Floor-grinding crews and renovation contractors need a mobile industrial dust extractor for dry mineral dust. It takes the dust from one large grinder or several hand tools for a whole shift. The dust contains silica, so nobody should meet loose dust when the collected material is taken away, and the air blown out must be clean enough for people working beside the machine.

Fine dust clogs filters within minutes. The operator must be able to restore the suction in seconds, by hand, without tools and without opening the machine. One person pushes it over door sills and rough slabs, loads it into a van and plugs it into an ordinary site outlet. It is knocked, jolted and left in damp rooms.

It is a mid-priced professional machine: cost matters, but less than a lost working day. The maker is a sheet-metal and tube fabricator with manual assembly benches. It can pay for small moulds and simple forming tools, but not for large plastic housings.

| Item | Target or limit |
|---|---|
| Yearly volume | 2,000 |
| Supply | one earthed 120 V, 20 A single-phase outlet |
| Air flow, open inlet | at least 350 m³/h |
| Suction, inlet sealed | at least 200 mbar, with no lasting deformation |
| Final filtration | class H13 |
| Suction hose | existing connector, 70 mm outside diameter |
| Size without cord and hose | at most 750 long, 650 wide, 1,400 mm high |
| Empty mass | at most 70 kg |
| Hand force to clean the filter | at most 120 N |
| Collected dust carried on the machine | 20 kg |
| Standing, brakes on | 10° slope in any direction |
| Cost | middle of the professional range |

---

**What the outlet and the dust demand**

The outlet gives 20 A. One common bypass vacuum motor, rated at 8 A and peaking at 1,200 W, moves about 200 m³/h, which misses 350. Two in parallel give about 400 m³/h at 2 × 8 = 16 A. Each gets its own 10 A breaker switch, and they are started one after the other.

Such motors seal at about 240 mbar, so I size the vessel for that and not for 200. On a 362 mm bore, 0.024 N/mm² puts about 2.5 kN on the lid. For jolts I take three times the static weight.

**Where the motors go**

Dust must fall from a separator into its package, so tank, outlet and package stand in one column. Motors under that column would make it too tall: 132 mm to the deck, 408 for the motor box, 325 for the package and 786 for the tank with its fittings make 1,651 mm. Motors on the lid would have to be lifted at every filter change, and would take the room for the cleaning valve.

So the tank hangs in front of two uprights and the motor box stands behind them, between the 203 mm rear wheels. Two braked swivel castors carry the front. Between the bag tray and the motor box 15.8 mm stays free for film.

**Taking dust away without opening anything**

A rigid bin has to be opened and tipped, which the silica rules out. I use a continuous plastic tube, folded on a tray round the tank's neck, pulled down to the deck and tied off in lengths. The tray's sleeve hangs on two studs by bayonet slots, so a new pack goes on without tools.

The cone ends in a 100 mm mouth closed by a flap. Suction holds the flap shut in work, and at switch-off the dust tips it open. Its 0.34 kg counterweight, centred about 25 mm behind the hinge, gives 8.4 kg·mm, against about 6.3 for the aluminium disc and its rubber at 80 mm, so it shuts when empty. A steel disc of the same 2 mm would weigh about 0.19 kg and hang open.

**Separating before filtering**

The 63 mm inlet enters off centre, and a 3 mm deflector turns the jet along the wall. It passes the conical filter with about 24 mm to spare, so coarse dust swirls down without striking the pleats. At 400 m³/h the inlet air moves at 36 m/s. Two 43 mm elbows on the lid offer 93 % of the inlet's area. Each branch then passes an H13 cartridge in a steel chamber above its motor.

**Cleaning the filter with one hand**

A shaker needs a drive, and air jets need a compressor that the crew may not have. The machine's own vacuum is free. A sliding gate shuts the inlet, the motors empty the tank, and a lever on the lid lifts a disc off a 44 mm port. Room air rushes backward through the filter.

The gate is a 2 mm plate with 80 mm of travel. Raised, its window clears the bore by 14 mm. Felt squeezed by 11 % seals it and holds it by friction.

The disc's seal is 53 mm across, so suction holds it with at most 53 N. The disc sits 102 mm from the pivot and the palm about 60 mm: 53 × 102 / 60 = 90 N, and the return spring adds about 4. The disc lifts 35 mm before the dome over it stops it. How much suction a few strokes win back from fine dust is still to be tested.

**A vessel for the vacuum**

The shell is 1.5 mm steel, 365 mm across. As a plain cylinder it would buckle near 0.5 N/mm², twenty times the load, which leaves room for the inlet opening.

The lid's flat top, 152 mm in radius, decides its thickness. As a simply supported plate it sees 1.24 × 0.024 × 152² / 2.5² = 110 MPa before its ports are cut. DC01 may yield at 140. At 2 mm the figure is 172, so 2.5 mm it is. At the port near the centre the stress about doubles, to 220 MPa, so the lid could yield there: it needs a stiffening ring or thicker sheet. Three spring-hook latches press the lid on the filter's sponge gasket, squeezed 1.5 mm on each face.

**Frame**

Rails, cross member and uprights are 30 × 30 × 2 S235 tube. A laden tank of about 45 kg hangs 182 mm ahead of the uprights. Jolted, that is 120 N·m on each, or about 95 MPa at the section weakened by the holder's bolt holes. Sleeves inside the tubes take the bolts' squeeze.

Each rear wheel is parked by a star knob above it. About three turns bring its M8 screw 4 mm down onto the tread. The screw's nut is welded under a folded 3 mm bracket on the rail, 80 mm wide. The slope asks for 227 N at the screw, 31 mm out from the rail: 227 × 31 over 80 × 3² / 6 is 59 MPa. The tip marks the tread, so it still needs a pressure pad.

The 2 mm bag deck spans 370 mm between the rails. With 250 N on its middle line it sees 250 × 370 / 4 over 351 × 2² / 6, or 99 MPa.

**Making 2,000 a year**

- Tube is sawn and drilled in jigs. Plates and box panels are laser-cut and folded, with clinch nuts where sheet is too thin to tap.
- Shell, neck, sleeve and chambers are rolled and seam welded, their holes cut in the flat.
- Cone, tray and filter covers are spun on simple formers, which asks for generous radii and open profiles. The lid, with its bead and sealing groove, is pressed.
- Inlet body, socket and elbows are gravity die-cast in A356, with draft, and with sand cores for the passages of the inlet body and elbows.
- Only small pieces are moulded: the ABS dome, the TPE hose cuffs and the rubber rings.
- Welded steelwork, the lid, the box panels and the tank's holder plates are powder coated; small loose steel pieces such as the gate and lever are zinc plated.

Motors, filters, wheels, castors, latches, hoses, switches, gauge, hour counter and fasteners are bought.

**Putting it together**

The weldments are coated first. The base gets its sleeves, plugs, castors, wheels and brake knobs, then the uprights. Motors and chambers are stacked on spacers from the deck, wired and earthed, and the box closes round them. Cartridges and covers follow, then tank holders and handle. The tank is fitted out on the bench and bolted to its holders. Filter, lid and hoses come last, then tests of earth, current and sealed vacuum.

**Check against the brief**

- Supply: not yet shown; 16 A by rating on a 20 A plug, box earthed. At peak power the two motors could draw 20 A, all that the outlet gives, so the current is to be tested; if it stays there, weaker motors are needed.
- Air flow: to be tested; the motors alone move about 400 m³/h, and filters and bends take some of it. Those losses have to be set against the motors' curve.
- Suction: not yet met; 240 mbar expected, but by calculation the lid could yield at its middle port. Once it is stiffened, the suction and the stress round its ports are to be tested.
- Filtration: H13 cartridges are fitted; leakage past their seals is to be tested.
- Hose: to be tested. The cast socket narrows from 71.6 to 70 mm, so a connector may bind before its stop, and the bore must then be widened; a knob clamps it.
- Size: met, 653 long, 573 wide (596 with the castors turned outward) and 1,243 mm high.
- Mass: estimated at 55 to 60 kg, to be weighed. One person can't lift that into a van, so a ramp has to be provided; sills and rough slabs are to be tried.
- Hand force: met by calculation, about 95 N with the seal's full width under suction. A hand nearer the pivot needs more, and under 47 mm from it over 120 N, so the lever's end must be marked.
- Dust load: met by calculation. Jolted, 20 kg is 590 N; spread over the deck by the bag, it gives 590 × 370 / 8 over 234, or 117 MPa, half of S235's 235.
- Slope: met by calculation with the front uphill; across the slope and with the front downhill it is to be tested. I estimate that it tips backward only at about 16°, but with its front uphill on 10° the braked castors carry about a seventh of the empty machine's weight. That alone is too little grip to hold it, so both rear wheels have a parking brake. Laden to 80 kg, the machine pulls downhill with 80 × 9.81 × sin 10° = 136 N, or 68 N at each rear tyre. With friction taken as 0.3, each brake screw must press with 68 / 0.3 = 227 N, which its knob gives by hand. With all four wheels braked, an average grip of tan 10° = 0.18 is enough. The rear tyres' rubber gives more on a slab, but the castors are hard plastic, so the hold across the slope and with the front downhill is still to be tested.
- Volume: the processes suit 2,000 a year.
- Cost: not costed; parts and labour are still to be priced.
- Damp: the steel is coated or plated, but the slotted box's insulation is to be tested after damp storage.

Some weak spots stay open. There are no non-return flaps, so with one motor off its branch leaks and most suction is lost; each branch needs one. Cooling air shares the box and its front slots with the exhaust, so motor temperature needs a long run; if it climbs too high, the exhaust needs its own duct. The film hangs close in front of those slots, so flow must be measured with a bag fitted. The lid sinks a little under suction, and the latches rely on the spring of their hooks to follow it, so the sealed-vacuum test must show that they stay tight, or the lid needs a hard stop.

design.py (build123d, millimetres) builds the pieces and their assembly, and ends with product, the parts list, where each made piece names the folder of its shop programs. Its other words: bodies: what moves as one, the first standing still; joins: how the copies of a body hold; joints: a tree, each at 0 in the pose drawn; holds_by: the pair that keeps a setting, or hand, or load; stops: copies that meet at the end of a range; followers: pushed along until they touch; rolls: how it runs on the floor; springs: their two ends; cables: drawn only; order: each copy with the way it comes from, and how far; show: about six seconds of the product at work; along: threaded on before the wire is fixed; pushed: stays until it is moved on; yearly: how many are made in a year; spec: the ratings, loads, sizes and flows of such a product. Part 1 of 3:

FILE: design.py
"""Two-motor dust extractor with a continuous bag."""

from math import atan2, cos, degrees, hypot, radians, sin, sqrt, tan

from build123d import *


# Sheet thicknesses; a fold's inside radius is one thickness
PANEL, SKIN, PLATE, HEAVY = 1.2, 1.5, 2, 3
DRAFT = 1  # degrees, on cast faces
SPUN_R = 3.5  # inside radius of spun pieces
CLEAR = {4: 4.5, 5: 5.5, 6: 6.6, 8: 9, 12: 13}  # clearance holes
PIN_PLAY = 0.3  # end play that the locknut of a pivot bolt is set to
CLINCH_HOLE = {5: 6.4, 6: 8.7}
PILOT = {4.2: 3.4, 4.8: 3.9}  # for tapping screws
WASHER = {4: 0.8, 6: 1.6, 8: 1.6, 12: 2.5}  # thicknesses

# Trolley: y = 0 through the uprights
TUBE, TUBE_WALL, TUBE_R, PLUG_HEAD, VENT_HOLE = 30, 2, 3, 3, 5
HALF = TUBE / 2
CRUSH_D, CRUSH_L, CRUSH_PLAY = {8: 12, 12: 18}, TUBE - TUBE_WALL, 0.25  # crush sleeves for the bolts
RAIL_X, RAIL_Z, RAIL_FRONT, RAIL_REAR = 200, 147, -347, 205
RAIL_TOP, RAIL_UNDER = RAIL_Z + HALF, RAIL_Z - HALF
DECK_Z = RAIL_TOP + PLATE
CASTOR_Y, CASTOR_D, TRAIL = -309, 100, 26
WHEEL_X, WHEEL_Y, WHEEL_D, WHEEL_W, RIM_D = 246, 133, 203, 48, 138
LUG_X, LUG_W, LUG_H, LUG_REACH, BUSH_END = 213, 46, 50, 45, 273
LUG_BEND = 2 * HEAVY  # inside radius: S355 needs a wider fold
BRAKE_FOOT, BRAKE_Z, BRAKE_W, BRAKE_REACH, BRAKE_SCREW, BRAKE_GAP = 137, 221, 80, 47, 25, 4  # the gap is from the released screw to the tyre
FOOT_BOLTS, FOOT_FRONT, FOOT_H, FOOT_TOE = (-105, -35), -137, 158, 41
FOOT_Z = RAIL_UNDER - PLATE - HEAVY
UPRIGHT_Z, UPRIGHT_TOP = RAIL_TOP + PLUG_HEAD, 956
HOLDER_Z, HOLDER_H, HOLDER_PITCH = 893, 100, 70
HOLDER_X, HOLDER_FRONT, HOLDER_BOLT_Y = 183, -104, -86
HOLDER_ROWS = (-HOLDER_PITCH / 2, HOLDER_PITCH / 2)
HANDLE_D, HANDLE_R, HANDLE_LEAN, HANDLE_Z, HANDLE_LEG, HANDLE_ARM = 25, 60, 49, 832, 169, 254
HANDLE_WALL, HANDLE_CRUSH_L = 2, 28  # its sleeves are welded through both walls, and take the bolts' squeeze
HANDLE_Y = HALF + HEAVY + HANDLE_CRUSH_L / 2
TIE_D, TIE_Z, TIE_H, TIE_TAB, TIE_SLANT, TIE_SCREWS = 50, 486, 154, 16, 2.5, (647, 663)

# Tank: radii from its axis, heights from the floor, angles from the front toward +x
TANK_Y = -182
TANK_R, TANK_Z, RIM_Z, RIM_ROD = 182.5, 685, 1112.5, 8
CONE_LAP, MOUTH_Z, MOUTH_R, MOUTH_D = 14, 522, 60, 100
CONE_SLOPE = (TANK_R - SKIN - MOUTH_R) / (TANK_Z - MOUTH_Z)
NECK_R, NECK_Z = 131, 505
NECK_TOP = MOUTH_Z + (NECK_R - SKIN - MOUTH_R) / CONE_SLOPE
BAND_Z, BAND_H, BAND_T = 580, 33, 2
KEY_Z, KEY_D, KEY_HEAD, KEY_NECK, KEY_RIM, KEY_BEVEL = 561, 8, 18, 2.6, 1.5, 2
KEY_THREAD, KEY_RELIEF = 10, 1.3  # M5
KEY_HEX, KEY_HEX_DEPTH, KEY_PILOT, KEY_PILOT_DEPTH = 3, 2.5, 3.1, 3  # a hex key holds the stud against its locknut
SLEEVE_R, SLEEVE_TOP, BAYONET_TURN = 133, 578, 11
TRAY_Z, TRAY_R, TRAY_H, TRAY_LIP, TRAY_BEND = 457, 174, 61, 6, 2.9
FLAP_D, FLAP_Y, FLAP_Z, FLAP_TAIL, FLAP_RUBBER, FLAP_OPEN = 124, 80, 529, 44, 2, 54.7
WEIGHT, WEIGHT_MITRE, WEIGHT_Y, WEIGHT_SCREWS = (86, 25, 20), 45, 26, (-11, 11)  # mitred to swing 6 clear of the neck
LATCH_ANGLES, LATCH_Z, LATCH_SCREWS = (0, 120, 240), 1082, (-11, -23)
LATCH_PIVOT, LATCH_OPEN, HOOK_PIVOT, HOOK_WIRE = 8.5, 120, (6, -16), 3.5
HOOK_HALF, HOOK_NOSE, HOOK_OVER = 13, -3, 2  # the nose presses on the floor of the lid's groove, 7 behind the bead

# Inlet: x and y from the tank's axis
INLET_X, INLET_Y, INLET_Z, BORE, DUCT_WALL, DUCT_TURN = 144, -173, 821, 63, 4, 9
SADDLE_ARC, SADDLE_H, SADDLE_CORNER, SADDLE_R, SADDLE_T = (20, 74), 113, 14, 185.6, 6.5
SADDLE_BOLTS = [(a, z) for a in (24.5, 69.5) for z in (-41, 41)]
WINDOW_ANGLE, WINDOW_ARC, WINDOW_H, WINDOW_CORNER, INLET_GASKET = 49, 29, 68, 20, 5
DEFLECTOR, DEFLECTOR_ANGLE, DEFLECTOR_TURN = (120, 100), 31, 18  # turns the jet along the wall, past the filter
INLET_SPACER = (10, 7, 3.6)  # outside, bore and length; sets the gasket's squeeze
FACE, FACE_T, FACE_SCREW, FACE_THREAD = (104, 96), 10, (44, 35), 11
FACE_SCREWS = [(i * FACE_SCREW[0], k * FACE_SCREW[1]) for i in (-1, 1) for k in (-1, 1)]
FELT, FELT_CORNER, FELT_T, FELT_POCKET = (76, 88), 9, 5, 3.7  # the gate squeezes it by a tenth
SOCKET_BORE, SOCKET_D, SOCKET_L, SOCKET_FLANGE = 70, 77, 53, 5  # takes a 70 mm hose connector
GUIDE_W, GUIDE_ENDS, GUIDE_PLAY, GATE_GAP = 10, (-41, 48), 0.7, PLATE + 0.8
GATE_SPAN, GATE_RIGHT, GATE_LIP, GATE_DOWN, GATE_UP = (-90, 126), 72, 22, 45, 35
GATE_WINDOW_Z, GATE_WINDOW_H, GRIP_X, GRIP_PITCH = 47, 73, 16, 94
KNOB_AT, KNOB_SEAT, KNOB_TRAVEL = 27, 44, 4

# Lid: x and y from the tank's axis
LID_R, LID_Z, LID_BEAD, LID_GROOVE, LID_TOP, LID_FLAT = 199, 1108, 1135, 1128, 1155, 152
LID_T, LID_BEND = 2.5, 5
FILTER_R, FILTER_FLANGE, FILTER_FOAM, FILTER_SQUEEZE = 192, 2, 5, 1.5
FILTER_Z = RIM_Z + RIM_ROD / 2 + FILTER_FOAM - FILTER_SQUEEZE
PORT_Y, PORT_D, VALVE_D, VALVE_SEAL_D, VALVE_RUBBER, VALVE_SQUEEZE = -20, 44, 66, 53, 4, 1.2  # sponge facing, as the suction seats it
PIVOT_Y, PIVOT_Z, LEVER_W, LEVER_TILT, LEVER_REACH, LEVER_BACK, LEVER_LIFT = -122, 1174, 30, 14, 74, 15, 20.2
VALVE_Z = LID_TOP - VALVE_SQUEEZE + VALVE_RUBBER
TAIL_Z = VALVE_Z + HEAVY + 5.2
FORK_W, FORK_SCREWS = 35, (-7, 7)
SPRING_WIRE, SPRING_R, SPRING_PITCH, SPRING_TURNS, SPRING_LEG, SPRING_LEGS = 1.6, 4.6, 2, 6, 25, (30, 35.3)
SPRING_WRAP, SPRING_PRELOAD = 360 * SPRING_TURNS + 180 - sum(SPRING_LEGS), 45
DOME_R, DOME_FOOT, DOME_WALL_R, DOME_SHOULDER, DOME_CAP_R, DOME_H, DOME_WALL = 74, 16, 68, 52.5, 52.5, 67, 2.5
DOME_SLOTS, DOME_SLOT_W, DOME_STOP, DOME_PILOT = range(45, 316, 15), 9, 52, 15
PORCH, PORCH_H, DOOR = (70, 82), 46, (48, 41)
DOME_BOSSES = [(57 * sin(radians(a)), 57 * cos(radians(a))) for a in (52.5, 127.5, 232.5, 307.5)]
ELBOW_Y, ELBOW_D, ELBOW_BORE, ELBOW_R, ELBOW_RISE, ELBOW_SPIGOT = 51, 50, 43, 47, 9, 30
ELBOW_FLANGE, ELBOW_FLANGE_T, ELBOW_GASKET = 80, 5, 2
ELBOW_SCREWS = [(34 * sin(radians(a)), -34 * cos(radians(a))) for a in (0, 120, 240)]
ELBOW_Z = LID_TOP + 0.8 * ELBOW_GASKET
HOSE_D, HOSE_R, HOSE_END_D, HOSE_END_L = 56, 120, 59, 75
HOSE_Z, HOSE_Y = ELBOW_Z + ELBOW_RISE + ELBOW_R, TANK_Y + ELBOW_Y + ELBOW_R

# Motor unit
MOTOR_X, MOTOR_Y, FAN_D, FAN_H, SEAT_T, SEAT_BORE = 93, 133, 145, 64, 5, 120
SPACER_R, SPACER_AF, LEG_L, POST_L, LEG_STUD, LEG_RELIEF, POST_THREAD = 90, 10, 101.5, 76.5, 12, 1.6, 12
SPACERS = [(SPACER_R * sin(radians(a)), -SPACER_R * cos(radians(a))) for a in (0, 120, 240)]
SUPPORT_Z = DECK_Z + LEG_L
FAN_Z = SUPPORT_Z + HEAVY + SEAT_T - 0.5
CHAMBER_Z, CHAMBER_R, CHAMBER_TOP, EYE_D, FOAM = SUPPORT_Z + HEAVY + POST_L, 77.5, 735, 50, 12
STUD_X, NIPPLE_Z = CHAMBER_R - PANEL - 4, 440
NIPPLE_L, NIPPLE_THREAD = 11, 12  # M6
CARTRIDGE_FLANGE, COVER_R, COVER_SKIRT, COVER_CONE, COVER_RISE = 8, 84, 14, (31, 62), 18
COVER_Z = CHAMBER_TOP + CARTRIDGE_FLANGE
SPIGOT_D, SPIGOT_L = 50, 40
SPIGOT_Z = COVER_Z + COVER_RISE + SKIN
CUFF_D, CUFF_TOP_D, CUFF_H, CUFF_STEP = 58, 69, 100, 42
CUFF_Z = SPIGOT_Z + 2
BOX_X, BOX_CORNER, BOX_REAR_X, BOX_REAR, BOX_TOP, BOX_LIP = 211, 209, 133, 235, 572, 30
BOX_Z = DECK_Z + 2
SIDE_SCREW_Y, SIDE_SCREWS, LIP_SCREW_Z, LIP_SCREWS, TOP_SCREW_X = 28, (204, 352, 500), 556, (49, 175), 100
REAR_SCREW_X, REAR_SCREW_Z, ANGLE_BOLT_Y = 112, 188, 213
FRONT_SCREW_X, FRONT_SCREWS, FRONT_LIP = 196, (310, 460), 24
VENT, VENT_PITCH, VENT_Z, VENT_ROWS = (51, 10), (62, 20), 395, (3, 5, 7, 5, 3)
PANEL_HOLE_D, RING_SQUEEZE, RING_LEAD, RING_BEAD = 161, 0.5, 2, 1.2  # the ring's bore and bead
GRILLE_R, GRILLE_SLOT, GRILLE_PITCH = 34, 6, 9
GLAND_AT, GLAND_D = (55, 254), 20.4  # PG13.5
SWITCHES, SWITCH_CUT, SWITCH_DEPTH = [(56, 512), (56, 466)], (22, 34), 40  # ahead of the chamber, with room for push-on leads
COUNTER_AT, COUNTER_CUT, GAUGE_AT, GAUGE_D = (66, 422), (45, 22), (66, 376), 40
BLOCK_Y, BLOCK_SCREWS, BLOCK_PITCH, EARTH_AT = 50, (-38, 38), 12, (145, 45)
REAR_EARTH_Z, FRONT_EARTH, TOP_EARTH_Y = 215, (-130, 545), 215

UP = (Align.CENTER, Align.CENTER, Align.MIN)
DOWN = (Align.CENTER, Align.CENTER, Align.MAX)
CUT = Mode.SUBTRACT
X, Y, Z = Vector(1, 0, 0), Vector(0, 1, 0), Vector(0, 0, 1)
SIDES = (1, -1)


# ---------------------------------------------------------------- common features

def facing(point, way, x_dir=None):
    return Plane(origin=point, z_dir=way, x_dir=x_dir or (Y if abs(Vector(way).X) > 0.99 else X)).location


def radial(angle, r, z):
    """On a round wall: z points outward, y up."""
    return Rot(0, 0, angle) * facing((0, -r, z), -Y)


def inside(r, across):
    """Where a flat head of that width seats in a round wall."""
    return sqrt(r * r - across * across / 4)


def drill(d, places, depth=20):
    """Holes at the places, along their z, half the depth to each side."""
    with Locations(*places):
        Cylinder(d / 2, depth, mode=CUT)


def bent_line(points, t, r):
    p = [Vector(q) for q in points]
    return route(p, [r + t * ((b - a).cross(c - b).Z > 0) for a, b, c in zip(p, p[1:], p[2:])])


def section(points, t, r=None):
    """Bent sheet along the points of one face; the metal lies to the left."""
    with BuildSketch() as cut:
        with BuildLine():
            add(bent_line(points, t, r or t))
            offset(amount=t, side=Side.LEFT)
        make_face()
    return cut.sketch


def outline(points, r=0):
    """A polygon; r rounds all its corners, or is a list with a radius for each."""
    with BuildSketch() as shape:
        with BuildLine():
            FilletPolyline(*points, radius=r, close=True) if r else Polyline(*points, close=True)
        make_face()
    return shape.sketch


def prism(sketch, plane, length, both=False):
    with BuildPart() as part:
        with BuildSketch(plane):
            add(sketch)
        extrude(amount=length, both=both)
    return part.part


def turned(profile):
    """A sketch or a list of (r, z), revolved about z."""
    with BuildPart() as part:
        with BuildSketch(Plane.XZ):
            add(outline(profile) if isinstance(profile, list) else profile)
        revolve(axis=Axis.Z)
    return part.part


def ring(outer, bore, height, holes=(), d=0):
    with BuildPart() as part:
        Cylinder(outer / 2, height, align=UP)
        Cylinder(bore / 2, height, align=UP, mode=CUT)
        if holes:
            drill(d, holes)
    return part.part


def flange(a, b, t, height):
    """A fold down from the edge a to b of a plate on z = 0; the plate lies to the left."""
    a, b = Vector(a), Vector(b)
    along = (b - a).normalized()
    leg = section([(-0.01, 0), (t, 0), (t, t - height)], t)
    return prism(leg, Plane(origin=b, x_dir=along.cross(Z), z_dir=-along), (b - a).length)


def pipe(path, outer, bore):
    with BuildPart() as part:
        with BuildSketch(Plane(origin=path @ 0, z_dir=path % 0)):
            Circle(outer / 2)
            if bore:
                Circle(bore / 2, mode=CUT)
        sweep(path=path)
    return part.part


def route(points, r):
    with BuildLine() as line:
        FilletPolyline(*points, radius=r)
    return line.wire()


def hexagon(af, height, z=0):
    with BuildPart() as part:
        with BuildSketch(Plane.XY.offset(z)):
            RegularPolygon(af / 2, 6, major_radius=False)
        extrude(amount=height)
    return part.part


def square_tube(plane, length):
    with BuildPart() as part:
        with BuildSketch(plane):
            RectangleRounded(TUBE, TUBE, TUBE_R)
            RectangleRounded(TUBE - 2 * TUBE_WALL, TUBE - 2 * TUBE_WALL, TUBE_R - TUBE_WALL, mode=CUT)
        extrude(amount=length)
    return part.part


def box_plan(grow, front):
    """The motor box in plan, from its front right corner round the back, so much outside the shell."""
    lean = atan2(BOX_REAR - BOX_CORNER, BOX_X - BOX_REAR_X)
    half = [(BOX_X + grow, front), (BOX_X + grow, BOX_CORNER + grow * tan(radians(45) - lean / 2)),
            (BOX_REAR_X + grow * tan(lean / 2), BOX_REAR + grow)]
    return half + [(-x, y) for x, y in half[::-1]]


# ---------------------------------------------------------------- trolley

def sleeved(d, places):
    """A bolt's hole through the square tube; the near wall is opened for its crush sleeve."""
    drill(CLEAR[d], places, TUBE)
    drill(CRUSH_D[d] + CRUSH_PLAY, raised(places, HALF), 3 * TUBE_WALL)


def make_bolt_sleeve(d=8):
    return ring(CRUSH_D[d], CLEAR[d], CRUSH_L)


def make_castor_sleeve():
    return make_bolt_sleeve(12)


def make_rail():
    with BuildPart() as rail:
        add(square_tube(Plane.XZ.offset(-RAIL_REAR), RAIL_REAR - RAIL_FRONT))
        sleeved(12, [Pos(0, CASTOR_Y)])
        sleeved(8, [Pos(0, y) for y in FOOT_BOLTS])
    return rail.part


def make_cross_member():
    with BuildPart() as member:
        add(square_tube(Plane.YZ.offset(HALF - RAIL_X), 2 * (RAIL_X - HALF)))
        drill(VENT_HOLE, [facing((0, HALF, 0), Y)])  # vent for welding
    return member.part


def make_bag_deck():
    with BuildPart() as deck:
        with BuildSketch():
            with Locations((0, RAIL_FRONT + 2)):
                RectangleRounded(2 * (RAIL_X + 10), -RAIL_FRONT + 4, 3, align=(Align.CENTER, Align.MIN))
        extrude(amount=PLATE)
        drill(CLEAR[12], [(s * RAIL_X, CASTOR_Y) for s in SIDES])
        drill(CLEAR[8], [(s * RAIL_X, y) for s in SIDES for y in FOOT_BOLTS])
    return deck.part


def make_motor_deck():
    plan = box_plan(2, HALF + 0.5)
    lap = RAIL_X - HALF - 2
    with BuildPart() as deck:
        with BuildSketch():
            add(outline(plan + [(-lap, plan[0][1]), (-lap, 6), (lap, 6), (lap, plan[0][1])]))
            for y in range(-3 * GRILLE_PITCH, 4 * GRILLE_PITCH, GRILLE_PITCH):
                with Locations(*[(s * MOTOR_X, MOTOR_Y + y) for s in SIDES]):
                    SlotOverall(round(2 * inside(GRILLE_R, 2 * y)), GRILLE_SLOT, mode=CUT)  # grilles for the cooling air
        extrude(amount=PLATE)
        add(flange(plan[2], plan[3], PLATE, 22))
        drill(CLEAR[6], [(s * MOTOR_X + x, MOTOR_Y + y) for s in SIDES for x, y in SPACERS])
        drill(CLEAR[6], [(s * REAR_SCREW_X, ANGLE_BOLT_Y) for s in SIDES])
        drill(CLEAR[4], [(x, BLOCK_Y) for x in BLOCK_SCREWS])
        drill(CLEAR[5], [EARTH_AT])
    return deck.part


def make_axle_lug():
    w = LUG_W / 2
    with BuildPart() as lug:
        add(prism(section([(-LUG_REACH, -w), (0, -w), (0, w), (-LUG_REACH, w)], HEAVY, LUG_BEND), Plane.XY, -LUG_H))
        add(prism(outline([(1, 0), (-LUG_REACH, 0), (-LUG_REACH, -5), (-16, -LUG_H), (1, -LUG_H)]), Plane.XZ, LUG_W, True), mode=Mode.INTERSECT)
        drill(CLEAR[12], [facing((0, 0, WHEEL_D / 2 - RAIL_UNDER), X)])
    return lug.part


def make_brake_bracket():
    """Origin: on the outer side of the rail, at the bracket's lower edge."""
    top = BRAKE_Z - BRAKE_FOOT
    with BuildPart() as bracket:
        add(prism(section([(BRAKE_REACH, top), (0, top), (0, 0)], HEAVY), Plane.XZ, BRAKE_W / 2, True))
        fillet(bracket.edges().filter_by(Axis.Z).group_by(Axis.X)[-1], 10)
        drill(CLEAR[8], [(WHEEL_X - RAIL_X - HALF, 0, top)])
    return bracket.part


def make_side_upright(side):
    with BuildPart() as upright:
        add(square_tube(Plane.XY, UPRIGHT_TOP - UPRIGHT_Z))
        sleeved(8, [facing((0, 0, HOLDER_Z + z - UPRIGHT_Z), -Y) for z in HOLDER_ROWS])
        drill(PILOT[4.8], [facing((side * (FRONT_SCREW_X - RAIL_X), HALF, z - UPRIGHT_Z), Y) for z in FRONT_SCREWS])
        if side > 0:
            drill(PILOT[4.2], [facing((0, -HALF, z - UPRIGHT_Z), Y) for z in TIE_SCREWS])
    return upright.part


def make_right_upright():
    return make_side_upright(1)


def make_left_upright():
    return make_side_upright(-1)


def make_right_foot():
    gusset = [(FOOT_FRONT, -1), (HALF, -1), (HALF, FOOT_H), (-HALF - 3, FOOT_H), (FOOT_FRONT, FOOT_TOE)]
    with BuildPart() as foot:
        add(prism(section([(-HALF, 0), (HALF + HEAVY, 0), (HALF + HEAVY, FOOT_H)], HEAVY), Plane.XZ, FOOT_FRONT, True))
        add(prism(outline(gusset), Plane.YZ, TUBE, True), mode=Mode.INTERSECT)
        drill(CLEAR[8], [(0, y) for y in FOOT_BOLTS])
    return foot.part


def make_left_foot():
    return mirror(make_right_foot(), Plane.YZ)


def make_tank_holder():
    """Origin: on the front of the upright."""
    x, front = HOLDER_X - RAIL_X, HOLDER_FRONT + HALF
    with BuildPart() as holder:
        add(prism(section([(HALF, 0), (x, 0), (x, front)], HEAVY), Plane.XY, HOLDER_H / 2, True))
        fillet(holder.edges().filter_by(Axis.Y).group_by(Axis.X)[-1] + holder.edges().filter_by(Axis.X).group_by(Axis.Y)[0], 6)
        drill(CLEAR[8], [facing((0, 0, z), Y) for z in HOLDER_ROWS])
        drill(CLEAR[8], [facing((x, HOLDER_BOLT_Y + HALF, z), X) for z in HOLDER_ROWS])
    return holder.part


def make_back_plate():
    with BuildPart() as plate:
        with BuildSketch():
            RectangleRounded(2 * RAIL_X + TUBE, HOLDER_H, 6)
            with GridLocations(2 * RAIL_X, HOLDER_PITCH, 2, 2):
                Circle(CLEAR[8] / 2, mode=CUT)
        extrude(amount=HEAVY)
    return plate.part


def handle_points(start=None):
    """The handle's corners; with start, only from so far before the cross bar."""
    arm = Vector(0, sin(radians(HANDLE_LEAN)), cos(radians(HANDLE_LEAN)))
    knee = Vector(RAIL_X, 0, HANDLE_LEG)
    top = knee + arm * HANDLE_ARM
    half = [top - arm * start, top] if start else [Vector(RAIL_X, 0, 0), knee, top]
    return half + [Vector(-p.X, p.Y, p.Z) for p in half[::-1]]


def make_handle():
    with BuildPart() as handle:
        add(pipe(route(handle_points(), HANDLE_R), HANDLE_D, HANDLE_D - 2 * HANDLE_WALL))
        drill(CRUSH_D[8] + CRUSH_PLAY, [facing((s * RAIL_X, 0, HOLDER_Z + z - HANDLE_Z), Y) for s in SIDES for z in HOLDER_ROWS], HANDLE_CRUSH_L)
    return handle.part


def make_handle_sleeve():
    return ring(CRUSH_D[8], CLEAR[8], HANDLE_CRUSH_L)


def make_handle_grip():
    return pipe(route(handle_points(HANDLE_R + 12), HANDLE_R), HANDLE_D + 4, HANDLE_D - 1)

def make_tie_tube():
    with BuildPart() as tube:
        add(ring(TIE_D, TIE_D - 2 * SKIN, TIE_H - PLATE))
        split(bisect_by=Plane((0, -TIE_D / 2, 0), z_dir=Z.rotate(Axis.X, TIE_SLANT)))  # clears the tab's bend, and drains
    return tube.part


def make_tie_tab():
    """The tube's floor and its tab in one. Origin: under the middle of the tube."""
    back, top = TIE_D / 2 + PLATE, TIE_SCREWS[1] + 9 - TIE_Z
    with BuildPart() as tab:
        add(prism(section([(0, 0), (back, 0), (back, top)], PLATE), Plane.YZ, TIE_TAB / 2, True))
        with BuildSketch():
            Circle(TIE_D / 2)
            with Locations((0, TIE_D / 2)):
                Rectangle(TIE_D, 10, mode=CUT)
        extrude(amount=PLATE)
        drill(CLEAR[4], [facing((0, back, z - TIE_Z), Y) for z in TIE_SCREWS])
    return tab.part


def make_tube_plug():
    bore = TUBE - 2 * TUBE_WALL
    with BuildPart() as plug:
        with BuildSketch():
            RectangleRounded(TUBE, TUBE, TUBE_R)
        extrude(amount=PLUG_HEAD)
        fillet(plug.edges().group_by(Axis.Z)[-1], 1.5)
        with BuildSketch():
            RectangleRounded(bore + 0.06, bore + 0.06, 1.2)
            Rectangle(bore - 4, bore - 4, mode=CUT)
        extrude(amount=-14)
    return plug.part

def make_tyre():
    r, w = WHEEL_D / 2, WHEEL_W / 2
    with BuildSketch() as tread:
        with BuildLine():
            Polyline((r - 16, w), (RIM_D / 2, w), (RIM_D / 2, -w), (r - 16, -w))
            RadiusArc((r - 16, -w), (r, 8 - w), -20)
            Line((r, 8 - w), (r, w - 8))
            RadiusArc((r, w - 8), (r - 16, w), -20)
        make_face()
    return turned(tread.sketch)


def make_wheel():
    r, w = RIM_D / 2, WHEEL_W / 2
    half = [(10.1, w - 3), (22, w - 3), (24, 2), (r - 9, 2), (r - 6, w), (r, w)]
    with BuildPart() as wheel:
        add(turned(half + [(x, -z) for x, z in half[::-1]]))
        with PolarLocations(r / 2 + 8, 6):
            Box(r - 26, 4, WHEEL_W - 12)
    return wheel.part


def make_wheel_bush():
    """The sleeve with its two hub washers."""
    w, a, b = WHEEL_W / 2 - 2.7, LUG_X - WHEEL_X, BUSH_END - WHEEL_X
    guard = [(10, w), (30, w), (29, w + 2.5), (10, w + 4)]
    return turned([(6.2, a), (10, a), *[(r, -z) for r, z in guard[::-1]], *guard, (10, b), (6.2, b)])


def make_castor_head():
    top = RAIL_UNDER - PLATE
    return turned([(6, top), (21, top), (22, top - 5.8), (10, top - 5.8), (10, top - 9.2), (15, top - 9.2), (15, top - 18), (6, top - 18)])


def make_castor_fork():
    top, axle = RAIL_UNDER - PLATE - 6, CASTOR_D / 2
    with BuildPart() as fork:
        for grow, z, mode in ((0, top, Mode.ADD), (-2.5, top - 3, CUT)):
            with BuildSketch(Plane.XY.offset(z)):
                Circle(24 + grow)
                Rectangle(38 + 2 * grow, 98 - grow, align=(Align.CENTER, Align.MIN))
            extrude(amount=-90, mode=mode)
        with BuildSketch(Plane.YZ):
            with BuildLine():
                Polyline((-25, top - 12), (-25, top), (40, top), (45, top - 2), (98, top - 2), (72, top - 24), (TRAIL + 9, top - 24), (TRAIL + 9, axle))
                ThreePointArc((TRAIL + 9, axle), (TRAIL, axle - 9), (TRAIL - 9, axle))
                RadiusArc((TRAIL - 9, axle), (-25, top - 12), -110)
            make_face()
        extrude(amount=25, both=True, mode=Mode.INTERSECT)
        drill(20.3, [(0, 0, top)])
        with Locations(facing((0, TRAIL, axle), X)):
            Cylinder(4, 38)
            add([hexagon(10, 3, z) for z in (-22, 19)])
    return fork.part


def make_castor_wheel():
    half = [(4.1, 16.2), (11, 16.2), (12, 10), (26, 10), (28, 14), (36, 14), (37, 15), (CASTOR_D / 2, 15)]
    with BuildSketch() as cut:
        add(outline(half + [(r, -z) for r, z in half[::-1]]))
        fillet(cut.vertices().group_by(Axis.X)[-1], 11)
    return turned(cut.sketch)


# ---------------------------------------------------------------- tank and bag holder

def make_tank_shell():
    with BuildPart() as shell:
        add(ring(2 * TANK_R, 2 * (TANK_R - SKIN), RIM_Z + 1 - TANK_Z))
        add(Pos(0, 0, INLET_Z - TANK_Z) * inlet_window(), mode=CUT)
        drill(CLEAR[6], [radial(a, TANK_R, INLET_Z + z - TANK_Z) for a, z in SADDLE_BOLTS])
        drill(CLEAR[4], [radial(a, TANK_R, LATCH_Z + z - TANK_Z) for a in LATCH_ANGLES for z in LATCH_SCREWS])
    return shell.part


def inlet_window():
    """What is cut from the tank's wall behind the inlet; its sides are square to the wall."""
    with BuildPart() as window:
        for r in (165, 195):
            with BuildSketch(radial(WINDOW_ANGLE, r, 0)):
                RectangleRounded(2 * r * tan(radians(WINDOW_ARC / 2)), WINDOW_H, WINDOW_CORNER)
        loft()
    return window.part


def make_deflector():
    """A wear plate behind the inlet. Origin: on the edge that is welded to the tank's wall."""
    with BuildPart() as plate:
        with BuildSketch() as blank:
            Rectangle(*DEFLECTOR, align=(Align.MIN, Align.CENTER))
            fillet(blank.vertices().group_by(Axis.X)[-1], 12)
        extrude(amount=HEAVY)
    return plate.part


def make_tank_rim():
    with BuildPart() as rim:
        Torus(TANK_R + RIM_ROD / 2, RIM_ROD / 2)
    return rim.part


def cone_points():
    r, h = TANK_R - SKIN, TANK_Z - MOUTH_Z
    return [(MOUTH_D / 2, 0), (MOUTH_R, 0), (r, h), (r, h + CONE_LAP)]


def make_cone():
    return turned(section(cone_points(), SKIN, SPUN_R))


def make_neck():
    with BuildPart() as neck:
        add(ring(2 * NECK_R, 2 * (NECK_R - SKIN), NECK_TOP - NECK_Z))
        drill(CLEAR[5], [radial(s * 90, NECK_R, KEY_Z - NECK_Z) for s in SIDES])
    return neck.part


def make_tank_bracket():
    """Origin: on the tank's axis."""
    h, y = HOLDER_H / 2 + 4, HOLDER_BOLT_Y - TANK_Y
    with BuildPart() as bracket:
        add(prism(section([(130, -h), (HOLDER_X, -h), (HOLDER_X, h), (130, h)], HEAVY), Plane.XZ.offset(-y - 26), 36))
        with Locations((HOLDER_X - HEAVY / 2, y - 20, 0)):
            Box(HEAVY, 24, 2 * h - 4 * HEAVY)
        Cylinder(TANK_R, 2 * HOLDER_H, mode=CUT)
        drill(CLEAR[8], [facing((HOLDER_X, y, z), X) for z in HOLDER_ROWS])
    return bracket.part


def make_flap():
    """Origin: on the hinge."""
    z, w = MOUTH_Z - FLAP_RUBBER - PLATE - FLAP_Z, FLAP_TAIL / 2
    with BuildPart() as flap:
        with BuildSketch(Plane.XY.offset(z)):
            with Locations((0, -FLAP_Y)):
                Circle(FLAP_D / 2)
                Rectangle(FLAP_TAIL - 4 * PLATE, FLAP_Y + WEIGHT_Y + WEIGHT[1] / 2, align=(Align.CENTER, Align.MIN))
        extrude(amount=PLATE)
        add(prism(section([(-w, 7), (-w, z), (w, z), (w, 7)], PLATE), Plane.XZ, 8, True))
        fillet(flap.edges().filter_by(Axis.X).group_by(Axis.Z)[-1], 6)
        drill(CLEAR[6], [facing((0, 0, 0), X)], 2 * FLAP_TAIL)
        drill(CLEAR[5], [(x, WEIGHT_Y, z) for x in WEIGHT_SCREWS])
    return flap.part


def make_flap_rubber():
    return ring(FLAP_D, MOUTH_D - 10, FLAP_RUBBER)


def make_counterweight():
    length, width, height = WEIGHT
    with BuildPart() as weight:
        with BuildSketch():
            Trapezoid(length + width * tan(radians(WEIGHT_MITRE)), width, 90 - WEIGHT_MITRE)
        extrude(amount=height)
        drill(5, [(x, 0) for x in WEIGHT_SCREWS], 2 * height)
    return weight.part


CONE_ANGLE = degrees(atan2(CONE_SLOPE, 1))
HINGE_REACH = (FLAP_Y - MOUTH_R - (FLAP_Z - MOUTH_Z) * CONE_SLOPE) * cos(radians(CONE_ANGLE))


def clevis(width, reach, length):
    """A U of plate on z = 0, with the eyes for an M6 bolt at that height."""
    w = width / 2
    with BuildPart() as part:
        add(prism(section([(-w, reach + 7), (-w, 0), (w, 0), (w, reach + 7)], PLATE), Plane.XZ, length / 2, True))
        fillet(part.edges().filter_by(Axis.X).group_by(Axis.Z)[-1], 6)
        drill(CLEAR[6], [facing((0, 0, reach), X)], 2 * width)
    return part.part


def make_flap_hinge():
    return clevis(FLAP_TAIL - 2 * PLATE - 1, HINGE_REACH, 14)


def make_key_stud():
    """Origin: on the shoulder that bears on the neck."""
    r, rim = KEY_HEAD / 2, KEY_NECK + KEY_RIM
    top, pilot = rim + KEY_BEVEL, KEY_PILOT / 2
    with BuildPart() as stud:
        add(turned([(0, -KEY_THREAD), (2, -KEY_THREAD), (2.5, 0.5 - KEY_THREAD), (2.5, -KEY_RELIEF), (1.9, -KEY_RELIEF), (1.9, 0), (KEY_D / 2, 0), (KEY_D / 2, KEY_NECK),
                    (r, KEY_NECK), (r, rim), (r - KEY_BEVEL, top), (pilot, top), (pilot, top - KEY_PILOT_DEPTH), (0, top - KEY_PILOT_DEPTH - 0.6 * pilot)]))
        add(hexagon(KEY_HEX, KEY_HEX_DEPTH, top - KEY_HEX_DEPTH), mode=CUT)
    return stud.part


def make_foam_band():
    return ring(2 * (NECK_R + BAND_T), 2 * NECK_R, BAND_H)


def make_bag_strap():
    r = NECK_R + BAND_T - 0.5
    with BuildPart() as strap:
        add(ring(2 * r + 2.4, 2 * r, BAND_H - 3))
        with Locations((0, r + 5, 0)):
            Box(40, 9, BAND_H - 3, align=UP)  # cam buckle
    return strap.part


def make_sleeve():
    z0 = TRAY_Z + PANEL
    entry, r = SLEEVE_R * sin(radians(BAYONET_TURN)), KEY_D / 2
    with BuildPart() as sleeve:
        add(ring(2 * SLEEVE_R, 2 * (SLEEVE_R - PANEL), SLEEVE_TOP - z0))
        with BuildSketch(*[radial(s * 90, 120, KEY_Z - z0) for s in SIDES]):
            add(outline([(-5, -12), (entry + 5, -12), (entry + 5, 30), (entry - 5, 30), (entry - 5, r - 1.5), (5, r - 1.5), (5, r), (-5, r)]))
        extrude(amount=20, mode=CUT)
    return sleeve.part


def tray_points():
    return [(SLEEVE_R - PANEL - 2, 0), (TRAY_R, 0), (TRAY_R, TRAY_H - PANEL), (TRAY_R + TRAY_LIP, TRAY_H - PANEL), (TRAY_R + TRAY_LIP, TRAY_H - 7)]


def make_tray():
    return turned(section(tray_points(), PANEL, TRAY_BEND))


def make_folded_bag():
    return ring(2 * TRAY_R - 12, 2 * SLEEVE_R + 4, 45)


def make_latch_base():
    """The three parts of the latch: x outward from the tank's wall, z up from the lever's pin."""
    with BuildPart() as base:
        with Locations((HEAVY / 2, 0, -12)):
            Box(HEAVY, 14, 36)
        with Locations(*[(7, s * 6.25, 0) for s in SIDES]):
            Box(12, 1.5, 9)
        with Locations(facing((LATCH_PIVOT, 0, 0), Y)):
            Cylinder(2, 20)
        drill(CLEAR[4], [facing((0, 0, z), X) for z in LATCH_SCREWS], 2 * HEAVY)
    return base.part


def make_latch_lever():
    with BuildPart() as lever:
        add(prism(outline([(4, 5), (13, 5), (17.5, 0), (17.5, -38), (16, -38), (0, -23), (0, -12)]), Plane.XZ, 9.5, True))
        with Locations((0, 0, -10)):
            Box(32, 16, 70, mode=CUT)
        with Locations((16.75, 0, -45)):
            Box(1.5, 16, 22)
        drill(4.2, [facing((LATCH_PIVOT, 0, 0), Y)], 30)
        drill(HOOK_WIRE + 0.2, [facing((HOOK_PIVOT[0], 0, HOOK_PIVOT[1]), Y)], 30)
    return lever.part


def make_latch_hook():  # carried on over the lid's bead and down into its groove, where it latches
    (x, z), w = HOOK_PIVOT, HOOK_HALF
    top, nose = (level + HOOK_WIRE / 2 - LATCH_Z for level in (LID_BEAD + HOOK_OVER, LID_GROOVE))
    half, bends = [(x, 7.5, z), (x, w, z), (30, w, 16), (40, w, top), (HOOK_NOSE, w, top), (HOOK_NOSE, w, nose)], [3, 70, 6, 4, 4]
    return pipe(route(half + [(a, -b, c) for a, b, c in half[::-1]], bends + bends[::-1]), HOOK_WIRE, 0)


def make_main_filter():
    r, t = FILTER_R, FILTER_FLANGE
    return turned([(r, 0), (r, t), (130, t), (130, 0), (97, -347), (0, -347), (0, -350), (100, -350), (133, 0)])


def make_filter_gasket():
    """Sponge rubber round the filter's flange: the rim presses into it from below, the lid from above; its lip centres it in the tank."""
    r, t, f, lip = FILTER_R, FILTER_FLANGE, FILTER_FOAM, TANK_R - SKIN
    return turned([(170, -f), (lip - 5, -f), (lip - 4, -13), (lip, -13), (lip, -f), (r + 3, -f), (r + 3, t + f), (170, t + f), (170, t), (r, t), (r, 0), (170, 0)])


# ---------------------------------------------------------------- inlet

def saddle(r, t, draft=0):
    """The inlet's curved flange, from the radius r outward, with round corners."""
    with BuildPart() as part:
        with BuildSketch():
            add(outline([(0, 0), *[Vector(0, -2 * r).rotate(Axis.Z, a) for a in SADDLE_ARC]]))
            Circle(r + t, mode=Mode.INTERSECT)
            Circle(r, mode=CUT)
        extrude(amount=SADDLE_H / 2, taper=draft, both=True)
        fillet(part.edges().filter_by(GeomType.LINE).filter_by(lambda e: abs(e.center().Z) > SADDLE_H / 2 - 0.1), SADDLE_CORNER)
    return part.part


def saddle_seat(angle, z):
    """Where a bolt bears on the saddle, square to its drafted face."""
    return radial(angle, SADDLE_R + SADDLE_T - abs(z) * tan(radians(DRAFT)), z) * Rot(-DRAFT * z / abs(z), 0, 0)


def make_inlet_gasket():
    with BuildPart() as gasket:
        add(saddle(TANK_R, INLET_GASKET))
        add(inlet_window(), mode=CUT)
        drill(INLET_SPACER[0], [radial(a, TANK_R, z) for a, z in SADDLE_BOLTS])
    return gasket.part


def make_inlet_spacer():
    return ring(*INLET_SPACER)


DUCT = Pos(INLET_X, INLET_Y) * Rot(0, 0, DUCT_TURN) * facing((0, 0, 0), Y)


def inlet_casting(stock=0):
    """The inlet body before its bore and holes, parted at z = 0. Origin: on the tank's axis."""
    w, f = FACE[0] / 2, FACE[1] / 2
    left, right, back = INLET_X - w, INLET_X + w, INLET_Y + FACE_T
    with BuildPart() as body:
        with BuildSketch():
            add(outline([(left, INLET_Y - 4), (right, INLET_Y - 4), (right, back), (left + 24, back), (left + 24, back + 20), (left, back + 20)]))
        extrude(amount=f, taper=1.5, both=True)
        with Locations(DUCT):
            Cylinder(BORE / 2 + DUCT_WALL, 110, align=UP)
        with BuildSketch():
            add(outline([(170, back - 2), (183, back - 2), (173, -72), (160, -72)]))
        extrude(amount=11, taper=3, both=True)  # rib
        face = [(INLET_Y - stock, 0), (INLET_Y - stock / 2, f), (INLET_Y - 20, f), (INLET_Y - 20, -f), (INLET_Y - stock / 2, -f)]
        add(prism(outline(face), Plane.YZ, 2 * right), mode=CUT)
        Cylinder(SADDLE_R + 2, SADDLE_H, mode=CUT)
        add(saddle(SADDLE_R, SADDLE_T, DRAFT))
    return body.part


def inlet_bore(start=-20, end=130):
    with BuildPart() as bore:
        with Locations(DUCT * Pos(0, 0, start)):
            Cylinder(BORE / 2, end - start, align=UP)
    return bore.part


def make_inlet_body():
    with BuildPart() as body:
        add(inlet_casting())
        add(inlet_bore(), mode=CUT)
        with BuildSketch(facing((INLET_X, INLET_Y, 0), Y)):
            RectangleRounded(*FELT, FELT_CORNER)
        extrude(amount=FELT_POCKET, mode=CUT)
        for d, depth in ((5, FACE_THREAD), (4.2, FACE_THREAD + 1.4)):
            drill(d, [facing((INLET_X + x, INLET_Y, z), Y) for x, z in FACE_SCREWS], 2 * depth)
        drill(CLEAR[6], [saddle_seat(*bolt) for bolt in SADDLE_BOLTS], 16)
    return body.part


def socket_casting():
    """The socket before its holes. Origin: on the face that the gate slides on; z toward the mouth, y up."""
    r, t, bore = SOCKET_D / 2, SOCKET_FLANGE, SOCKET_BORE / 2
    with BuildPart() as ribs:
        with BuildSketch(Plane.XY.offset(t)):
            for angle, width, reach in ((0, 4, 12), (180, 4, 12), (270, 4, 8), (238, 10, 8), (302, 10, 8)):
                Rectangle(r + reach, width, rotation=angle, align=(Align.MIN, Align.CENTER))
        extrude(amount=22, taper=2)
        with Locations((0, 0, t)):
            Cone(r + 12, r - 2, 22, align=UP, mode=Mode.INTERSECT)
    with BuildPart() as socket:
        with BuildSketch():
            RectangleRounded(*FACE, 6)
        extrude(amount=t, taper=3)
        Cone(r + 1, r, SOCKET_L, align=UP)
        fillet(socket.edges(Select.NEW).filter_by(lambda e: abs(e.center().Z - t) < 0.01), 2)
        add(ribs.part)
        with BuildSketch(Plane.XY.offset(t)):
            add(outline([(-17, r - 6), (17, r - 6), (10, KNOB_SEAT), (-10, KNOB_SEAT)]))
        extrude(amount=KNOB_AT + 10 - t, taper=1)  # boss for the knob
        with BuildSketch():
            with Locations(*[(s * FACE_SCREW[0], sum(GUIDE_ENDS) / 2) for s in SIDES]):
                RectangleRounded(GUIDE_W, GUIDE_ENDS[1] - GUIDE_ENDS[0], 3)
        extrude(amount=-GATE_GAP)  # guides and stops of the gate
        add(turned(outline([(0, 0), (BORE / 2, 0), (BORE / 2 + 0.4, t), (bore, t), (bore + 0.8, SOCKET_L), (0, SOCKET_L)], [0, 0, 0, 1.5, 0, 0])), mode=CUT)
    return socket.part


def make_socket():
    with BuildPart() as socket:
        add(socket_casting())
        drill(CLEAR[5], FACE_SCREWS)
        drill(8, [facing((0, SOCKET_D / 2, KNOB_AT), Y)], 30)
    return socket.part


def make_gate():
    """Origin: on the bore's axis, on the back of the plate; z forward, y up."""
    (low, high), x = GATE_SPAN, FACE_SCREW[0]
    slot = (GUIDE_ENDS[0] - GATE_UP, GUIDE_ENDS[1] + GATE_DOWN)
    left = -x + GUIDE_W / 2 + GUIDE_PLAY
    with BuildPart() as gate:
        add(prism(section([(low, GATE_LIP), (low, 0), (high, 0), (high, GATE_LIP)], PLATE), Plane.YZ.offset(left - 2), GATE_RIGHT - left + 2))
        fillet(gate.edges().filter_by(Axis.Y).group_by(Axis.Z)[-1], 4)
        with BuildSketch():
            with Locations((0, GATE_WINDOW_Z)):
                SlotOverall(GATE_WINDOW_H, BORE, rotation=90)
            with Locations(*[(s * x, sum(slot) / 2) for s in SIDES]):
                RectangleRounded(GUIDE_W + 2 * GUIDE_PLAY, slot[1] - slot[0], 3)
        extrude(amount=PLATE, mode=CUT)
        drill(CLEAR[5], [facing((GRIP_X + s * GRIP_PITCH / 2, high, 13), Y) for s in SIDES])
    return gate.part


def make_gate_seal():
    with BuildPart() as seal:
        with BuildSketch():
            RectangleRounded(*FELT, FELT_CORNER)
            Circle(BORE / 2 + 0.5, mode=CUT)
        extrude(amount=FELT_T)
    return seal.part


def make_gate_grip():
    a, b = GRIP_PITCH / 2 + 9, GRIP_PITCH / 2 - 5
    with BuildPart() as grip:
        with BuildSketch(Plane.XZ):
            add(outline([(-a, 0), (-a + 10, 27), (a - 10, 27), (a, 0), (b, 0), (b - 6, 17), (6 - b, 17), (-b, 0)], [0, 22, 22, 0, 0, 13, 13, 0]))
        extrude(amount=8, both=True)
        fillet(grip.edges().filter_by(lambda e: abs(e.center().Y) > 7.9 and e.center().Z > 0.1), 2.5)
        drill(5, [(s * GRIP_PITCH / 2, 0) for s in SIDES], 20)
    return grip.part


def make_knob(collar=KNOB_SEAT + KNOB_TRAVEL - SOCKET_BORE / 2 - 0.5):
    """Origin: at the screw's tip."""
    with BuildPart() as knob:
        Cylinder(4, collar, align=UP)
        add(hexagon(13, 8, collar))
        with Locations((0, 0, collar + 8)):
            Cylinder(8, 7, align=UP)
        with BuildSketch(Plane.XY.offset(collar + 15)):
            Circle(15.5)
            with PolarLocations(19, 6):
                Circle(5.5, mode=CUT)
        extrude(amount=15)
    return knob.part


# ---------------------------------------------------------------- lid, purge valve and hoses

def lid_points():
    return [(r, z - LID_Z) for r, z in [(LID_R, LID_Z), (LID_R, LID_BEAD), (187.5, LID_BEAD), (182.5, LID_GROOVE), (169, LID_GROOVE), (LID_FLAT, LID_TOP), (0, LID_TOP)]]


def lid_holes():
    """(diameter, x, y)"""
    outlets = [(s * MOTOR_X, ELBOW_Y) for s in SIDES]
    return ([(PORT_D, 0, PORT_Y)] + [(ELBOW_BORE + 1, x, y) for x, y in outlets]
            + [(CLINCH_HOLE[5], x + u, y + v) for x, y in outlets for u, v in ELBOW_SCREWS]
            + [(CLINCH_HOLE[5], x, PIVOT_Y) for x in FORK_SCREWS] + [(CLEAR[4], x, PORT_Y + y) for x, y in DOME_BOSSES])


def make_lid():
    with BuildPart() as lid:
        add(turned(section(lid_points(), LID_T, LID_BEND)))
        for d, x, y in lid_holes():
            drill(d, [(x, y, LID_TOP - LID_Z)])
    return lid.part

def make_lever_fork():
    with BuildPart() as fork:
        add(clevis(FORK_W, PIVOT_Z - LID_TOP, 20))
        drill(CLEAR[5], [(x, 0) for x in FORK_SCREWS])
    return fork.part


def make_lever():
    """Origin: on the pivot."""
    a, w, under, reach = radians(LEVER_TILT), LEVER_W / 2, LEVER_BACK - HEAVY, LEVER_REACH
    tail, valve = TAIL_Z - PIVOT_Z, PORT_Y - PIVOT_Y
    start = (reach * cos(a) + under * sin(a), under * cos(a) - reach * sin(a))
    knee = ((under - tail * cos(a)) / sin(a), tail)
    cheek = [(-reach, LEVER_BACK + 1), (-reach, 4), (-55, -4), (-12, -8), (12, -8), (reach, 6), (reach, LEVER_BACK + 1)]
    channel = prism(section([(w, -8), (w, LEVER_BACK), (-w, LEVER_BACK), (-w, -8)], HEAVY), Plane.XZ, reach, True)
    with BuildPart() as lever:
        add((channel & prism(outline(cheek), Plane.YZ, LEVER_W, True)).rotate(Axis.X, -LEVER_TILT))
        add(prism(section([start, knee, (valve + 10, tail)], HEAVY), Plane.YZ, w - 2 * HEAVY, True))
        drill(CLEAR[6], [facing((0, 0, 0), X)], 2 * LEVER_W)
        drill(CLEAR[6], [(0, valve, tail)])
    return lever.part


def make_valve_disc():
    return ring(VALVE_D, CLEAR[6], HEAVY)


def make_valve_rubber():
    return ring(VALVE_SEAL_D, PORT_D - 10, VALVE_RUBBER)

def spring_path():
    """From the tip of the upper leg, round the coil on z, to the tip of the lower leg."""
    helix, out = Edge.make_helix(SPRING_PITCH, SPRING_PITCH * SPRING_WRAP / 360, SPRING_R), Y.rotate(Axis.Z, SPRING_WRAP)
    with BuildLine() as path:
        Line(helix @ 0 - Y * SPRING_LEG, helix @ 0)
        Spline([helix @ (k / 76) for k in range(77)], tangents=[Y, out], tangent_scalars=[1, 1])
        Line(helix @ 1, helix @ 1 + out * SPRING_LEG)
    return path.wire()


def make_lever_spring():
    with BuildPart() as spring:
        for edge in spring_path().edges():
            with BuildSketch(Plane(origin=edge @ 0, z_dir=edge % 0)):
                Circle(SPRING_WIRE / 2)
            sweep(path=edge, is_frenet=edge.geom_type != GeomType.LINE)
    return spring.part


def dome_body(wall=0):
    """The dome's outside, or with a wall the room in it."""
    w = wall
    profile = [(0, 0), (DOME_R - w, 0), (DOME_R - w - 0.6, DOME_FOOT - w), (DOME_WALL_R - w, DOME_FOOT - w), (DOME_WALL_R - w - 2, DOME_SHOULDER - w),
               (DOME_CAP_R - w, DOME_SHOULDER - w), (DOME_CAP_R - w - 8, DOME_H - 1 - w), (30, DOME_H - 1 - w), (29, DOME_H - w), (0, DOME_H - w)]
    with BuildPart() as body:
        add(turned(outline(profile, [0, 0, 3.5 - w, 0, 4 - w, 1 + w, 10 - w, 0, 0, 0])))
        with BuildSketch():
            with Locations((0, w - PORCH[1])):
                RectangleRounded(PORCH[0] - 2 * w, 50, 5 - w, align=(Align.CENTER, Align.MIN))
        porch = extrude(amount=PORCH_H - w, taper=1.5, mode=Mode.PRIVATE)
        add(porch.fillet(3.5 - w, porch.edges().group_by(Axis.Z)[-1]))
    return body.part


def dome_room():
    (w, h) = DOOR
    with BuildPart() as room:
        add(dome_body(DOME_WALL))
        add(prism(outline([(-w / 2 - 1, 0), (w / 2 + 1, 0), (w / 2, h), (-w / 2, h)], [0, 0, 2, 2]), Plane.XZ.offset(60), PORCH[1] - 58))
    return room.part


def make_dome():
    w = DOME_SLOT_W / 2
    with BuildPart() as dome:
        add(dome_body())
        add(dome_room(), mode=CUT)
        with BuildSketch(*[radial(a, DOME_WALL_R - 6, 0) for a in DOME_SLOTS]):
            add(outline([(-w + 0.3, 21), (w - 0.3, 21), (w + 0.3, DOME_H), (-w - 0.3, DOME_H)], [4, 4, 0, 0]))
        extrude(amount=10, mode=CUT)
        add(turned([(24, DOME_STOP), (25.6, DOME_STOP), (25.8, DOME_H - 2), (23.8, DOME_H - 2)]))  # stop for the valve
        with Locations(*DOME_BOSSES):
            Cone(4.3, 5.3, DOME_SHOULDER - DOME_WALL, align=UP)
            add(turned([(0, 0), (PILOT[4.2] / 2 + 0.1, 0), (PILOT[4.2] / 2 - 0.1, DOME_PILOT), (2.6, DOME_PILOT), (3.3, DOME_SHOULDER), (0, DOME_SHOULDER)]), mode=CUT)
    return dome.part


def elbow_path(past=0):
    top = ELBOW_RISE + ELBOW_R
    return route([(0, 0, -past), (0, 0, top), (0, ELBOW_R + ELBOW_SPIGOT + past, top)], ELBOW_R)


def elbow_seat(x):
    """The height of the drafted flange, so far from the parting."""
    return ELBOW_FLANGE_T + (ELBOW_FLANGE / 2 - x) * tan(radians(DRAFT))


def elbow_casting(stock=0):
    """The elbow before its bore and holes, parted at x = 0."""
    r, t, end = ELBOW_FLANGE / 2, ELBOW_FLANGE_T, ELBOW_R + ELBOW_SPIGOT - 0.2
    lean = r * tan(radians(DRAFT))
    with BuildPart() as elbow:
        add(prism(outline([(0, -stock), (r, -stock / 2), (r, t), (0, elbow_seat(0)), (-r, t), (-r, -stock / 2)]), Plane.XZ, r, True))
        Cylinder(r, 4 * t, mode=Mode.INTERSECT)
        add(pipe(elbow_path(), ELBOW_D, 0))
        add(turned(outline([(0, 1), (28, t - 0.1), (ELBOW_D / 2, t - 0.1), (ELBOW_D / 2, ELBOW_RISE - 1), (0, ELBOW_RISE - 1)], [0, 0, 2.5, 0, 0])))  # fillet
        add(prism(outline([(0, end), (r, end - lean), (0, end + r), (-r, end - lean)]), Plane.XY, 3 * ELBOW_R), mode=CUT)  # draft on the spigot's end
    return elbow.part


def make_elbow():
    with BuildPart() as elbow:
        add(elbow_casting())
        add(pipe(elbow_path(5), ELBOW_BORE, 0), mode=CUT)
        drill(CLEAR[5], ELBOW_SCREWS, 2 * elbow_seat(0) + 1)
    return elbow.part


def make_elbow_gasket():
    return ring(ELBOW_FLANGE, ELBOW_BORE + 1, ELBOW_GASKET, ELBOW_SCREWS, CLEAR[5])


def make_hose():
    run = MOTOR_Y - HOSE_Y
    with BuildPart() as hose:
        add(pipe(route([(0, 0, 0), (0, run, 0), (0, run, CUFF_Z + CUFF_STEP + 4 - HOSE_Z)], HOSE_R), HOSE_D, ELBOW_D))
        add(facing((0, 0, 0), Y) * ring(HOSE_END_D, HOSE_D - 1, HOSE_END_L))  # soft end
    return hose.part


def make_hose_clamp():
    with BuildPart() as clamp:
        add(ring(HOSE_END_D + 1, HOSE_END_D - 0.4, 9))
        with Locations(facing((0, -HOSE_END_D / 2 - 4, 4.5), X)):
            Box(8, 9, 16)
            Cylinder(2.5, 16, align=UP)
            add(hexagon(7, 6, 16))
    return clamp.part


def make_cuff():
    low, high, step = CUFF_D / 2, CUFF_TOP_D / 2, CUFF_STEP
    return turned([(SPIGOT_D / 2 - 1, 0), (low - 0.3, 0), (low + 0.3, step - 3), (high - 0.5, step + 1), (high + 0.3, CUFF_H), (HOSE_D / 2 - 0.4, CUFF_H),
                   (HOSE_D / 2 - 1, step + 4), (SPIGOT_D / 2 - 0.5, step + 4)])


# ---------------------------------------------------------------- motor unit

def make_leg():
    with BuildPart() as leg:
        add(hexagon(SPACER_AF, LEG_L))
        stud = turned([(0, 0), (2.3, 0), (2.3, LEG_RELIEF), (3, LEG_RELIEF), (3, LEG_STUD - 0.8), (2.2, LEG_STUD), (0, LEG_STUD)])
        with Locations((0, 0, LEG_L), Rot(180, 0, 0)):
            add(stud)
    return leg.part


def make_post():
    with BuildPart() as post:
        add(hexagon(SPACER_AF, POST_L))
        drill(6, [(0, 0, z) for z in (0, POST_L)], 2 * POST_THREAD)
        drill(5, [(0, 0, z) for z in (0, POST_L)], 2 * POST_THREAD + 8)
    return post.part


def lobed_plate(bore):
    with BuildPart() as plate:
        with BuildSketch():
            Circle(CHAMBER_R + 5)
            for turn in (0, 120, 240):
                add(outline([(-48, -66), (0, -SPACER_R - 15), (48, -66)], [0, 12, 0]).rotate(Axis.Z, turn))
        extrude(amount=HEAVY)
        drill(bore, [(0, 0)])
        drill(CLEAR[6], SPACERS)
    return plate.part


def make_motor_support():
    return lobed_plate(SEAT_BORE)


def make_chamber_foot():
    return lobed_plate(EYE_D)


def make_seat_ring():
    r, b = FAN_D / 2, SEAT_BORE / 2
    return turned([(b - 2.5, -HEAVY), (b, -HEAVY), (b, 0), (r + 3.5, 0), (r + 3, 14), (r - 1.45, 14), (r - 1.7, SEAT_T), (b - 2.7, SEAT_T)])


def make_motor():
    """Origin: under the fan housing."""
    r, low = FAN_D / 2, DECK_Z + 0.7 * FOAM - FAN_Z
    with BuildPart() as motor:
        add(turned([(0, low + 6), (34, low + 6), (34, low), (44, low), (44, 0), (r, 0), (r, 50), (52, FAN_H), (23, FAN_H), (23, 34), (r - 3, 34), (r - 3, 16), (0, 16)]))
        with Locations((0, 0, 25)):
            with PolarLocations(r, 8, 22.5):
                Box(10, 46, 18, mode=CUT)  # exhaust
        with Locations(*[(0, s * 48, -55) for s in SIDES]):
            Box(22, 14, 30)  # brush holders
    return motor.part


def make_motor_seal():
    return ring(104, EYE_D, FOAM)


def make_foam_disc():
    return ring(110, 70, FOAM)
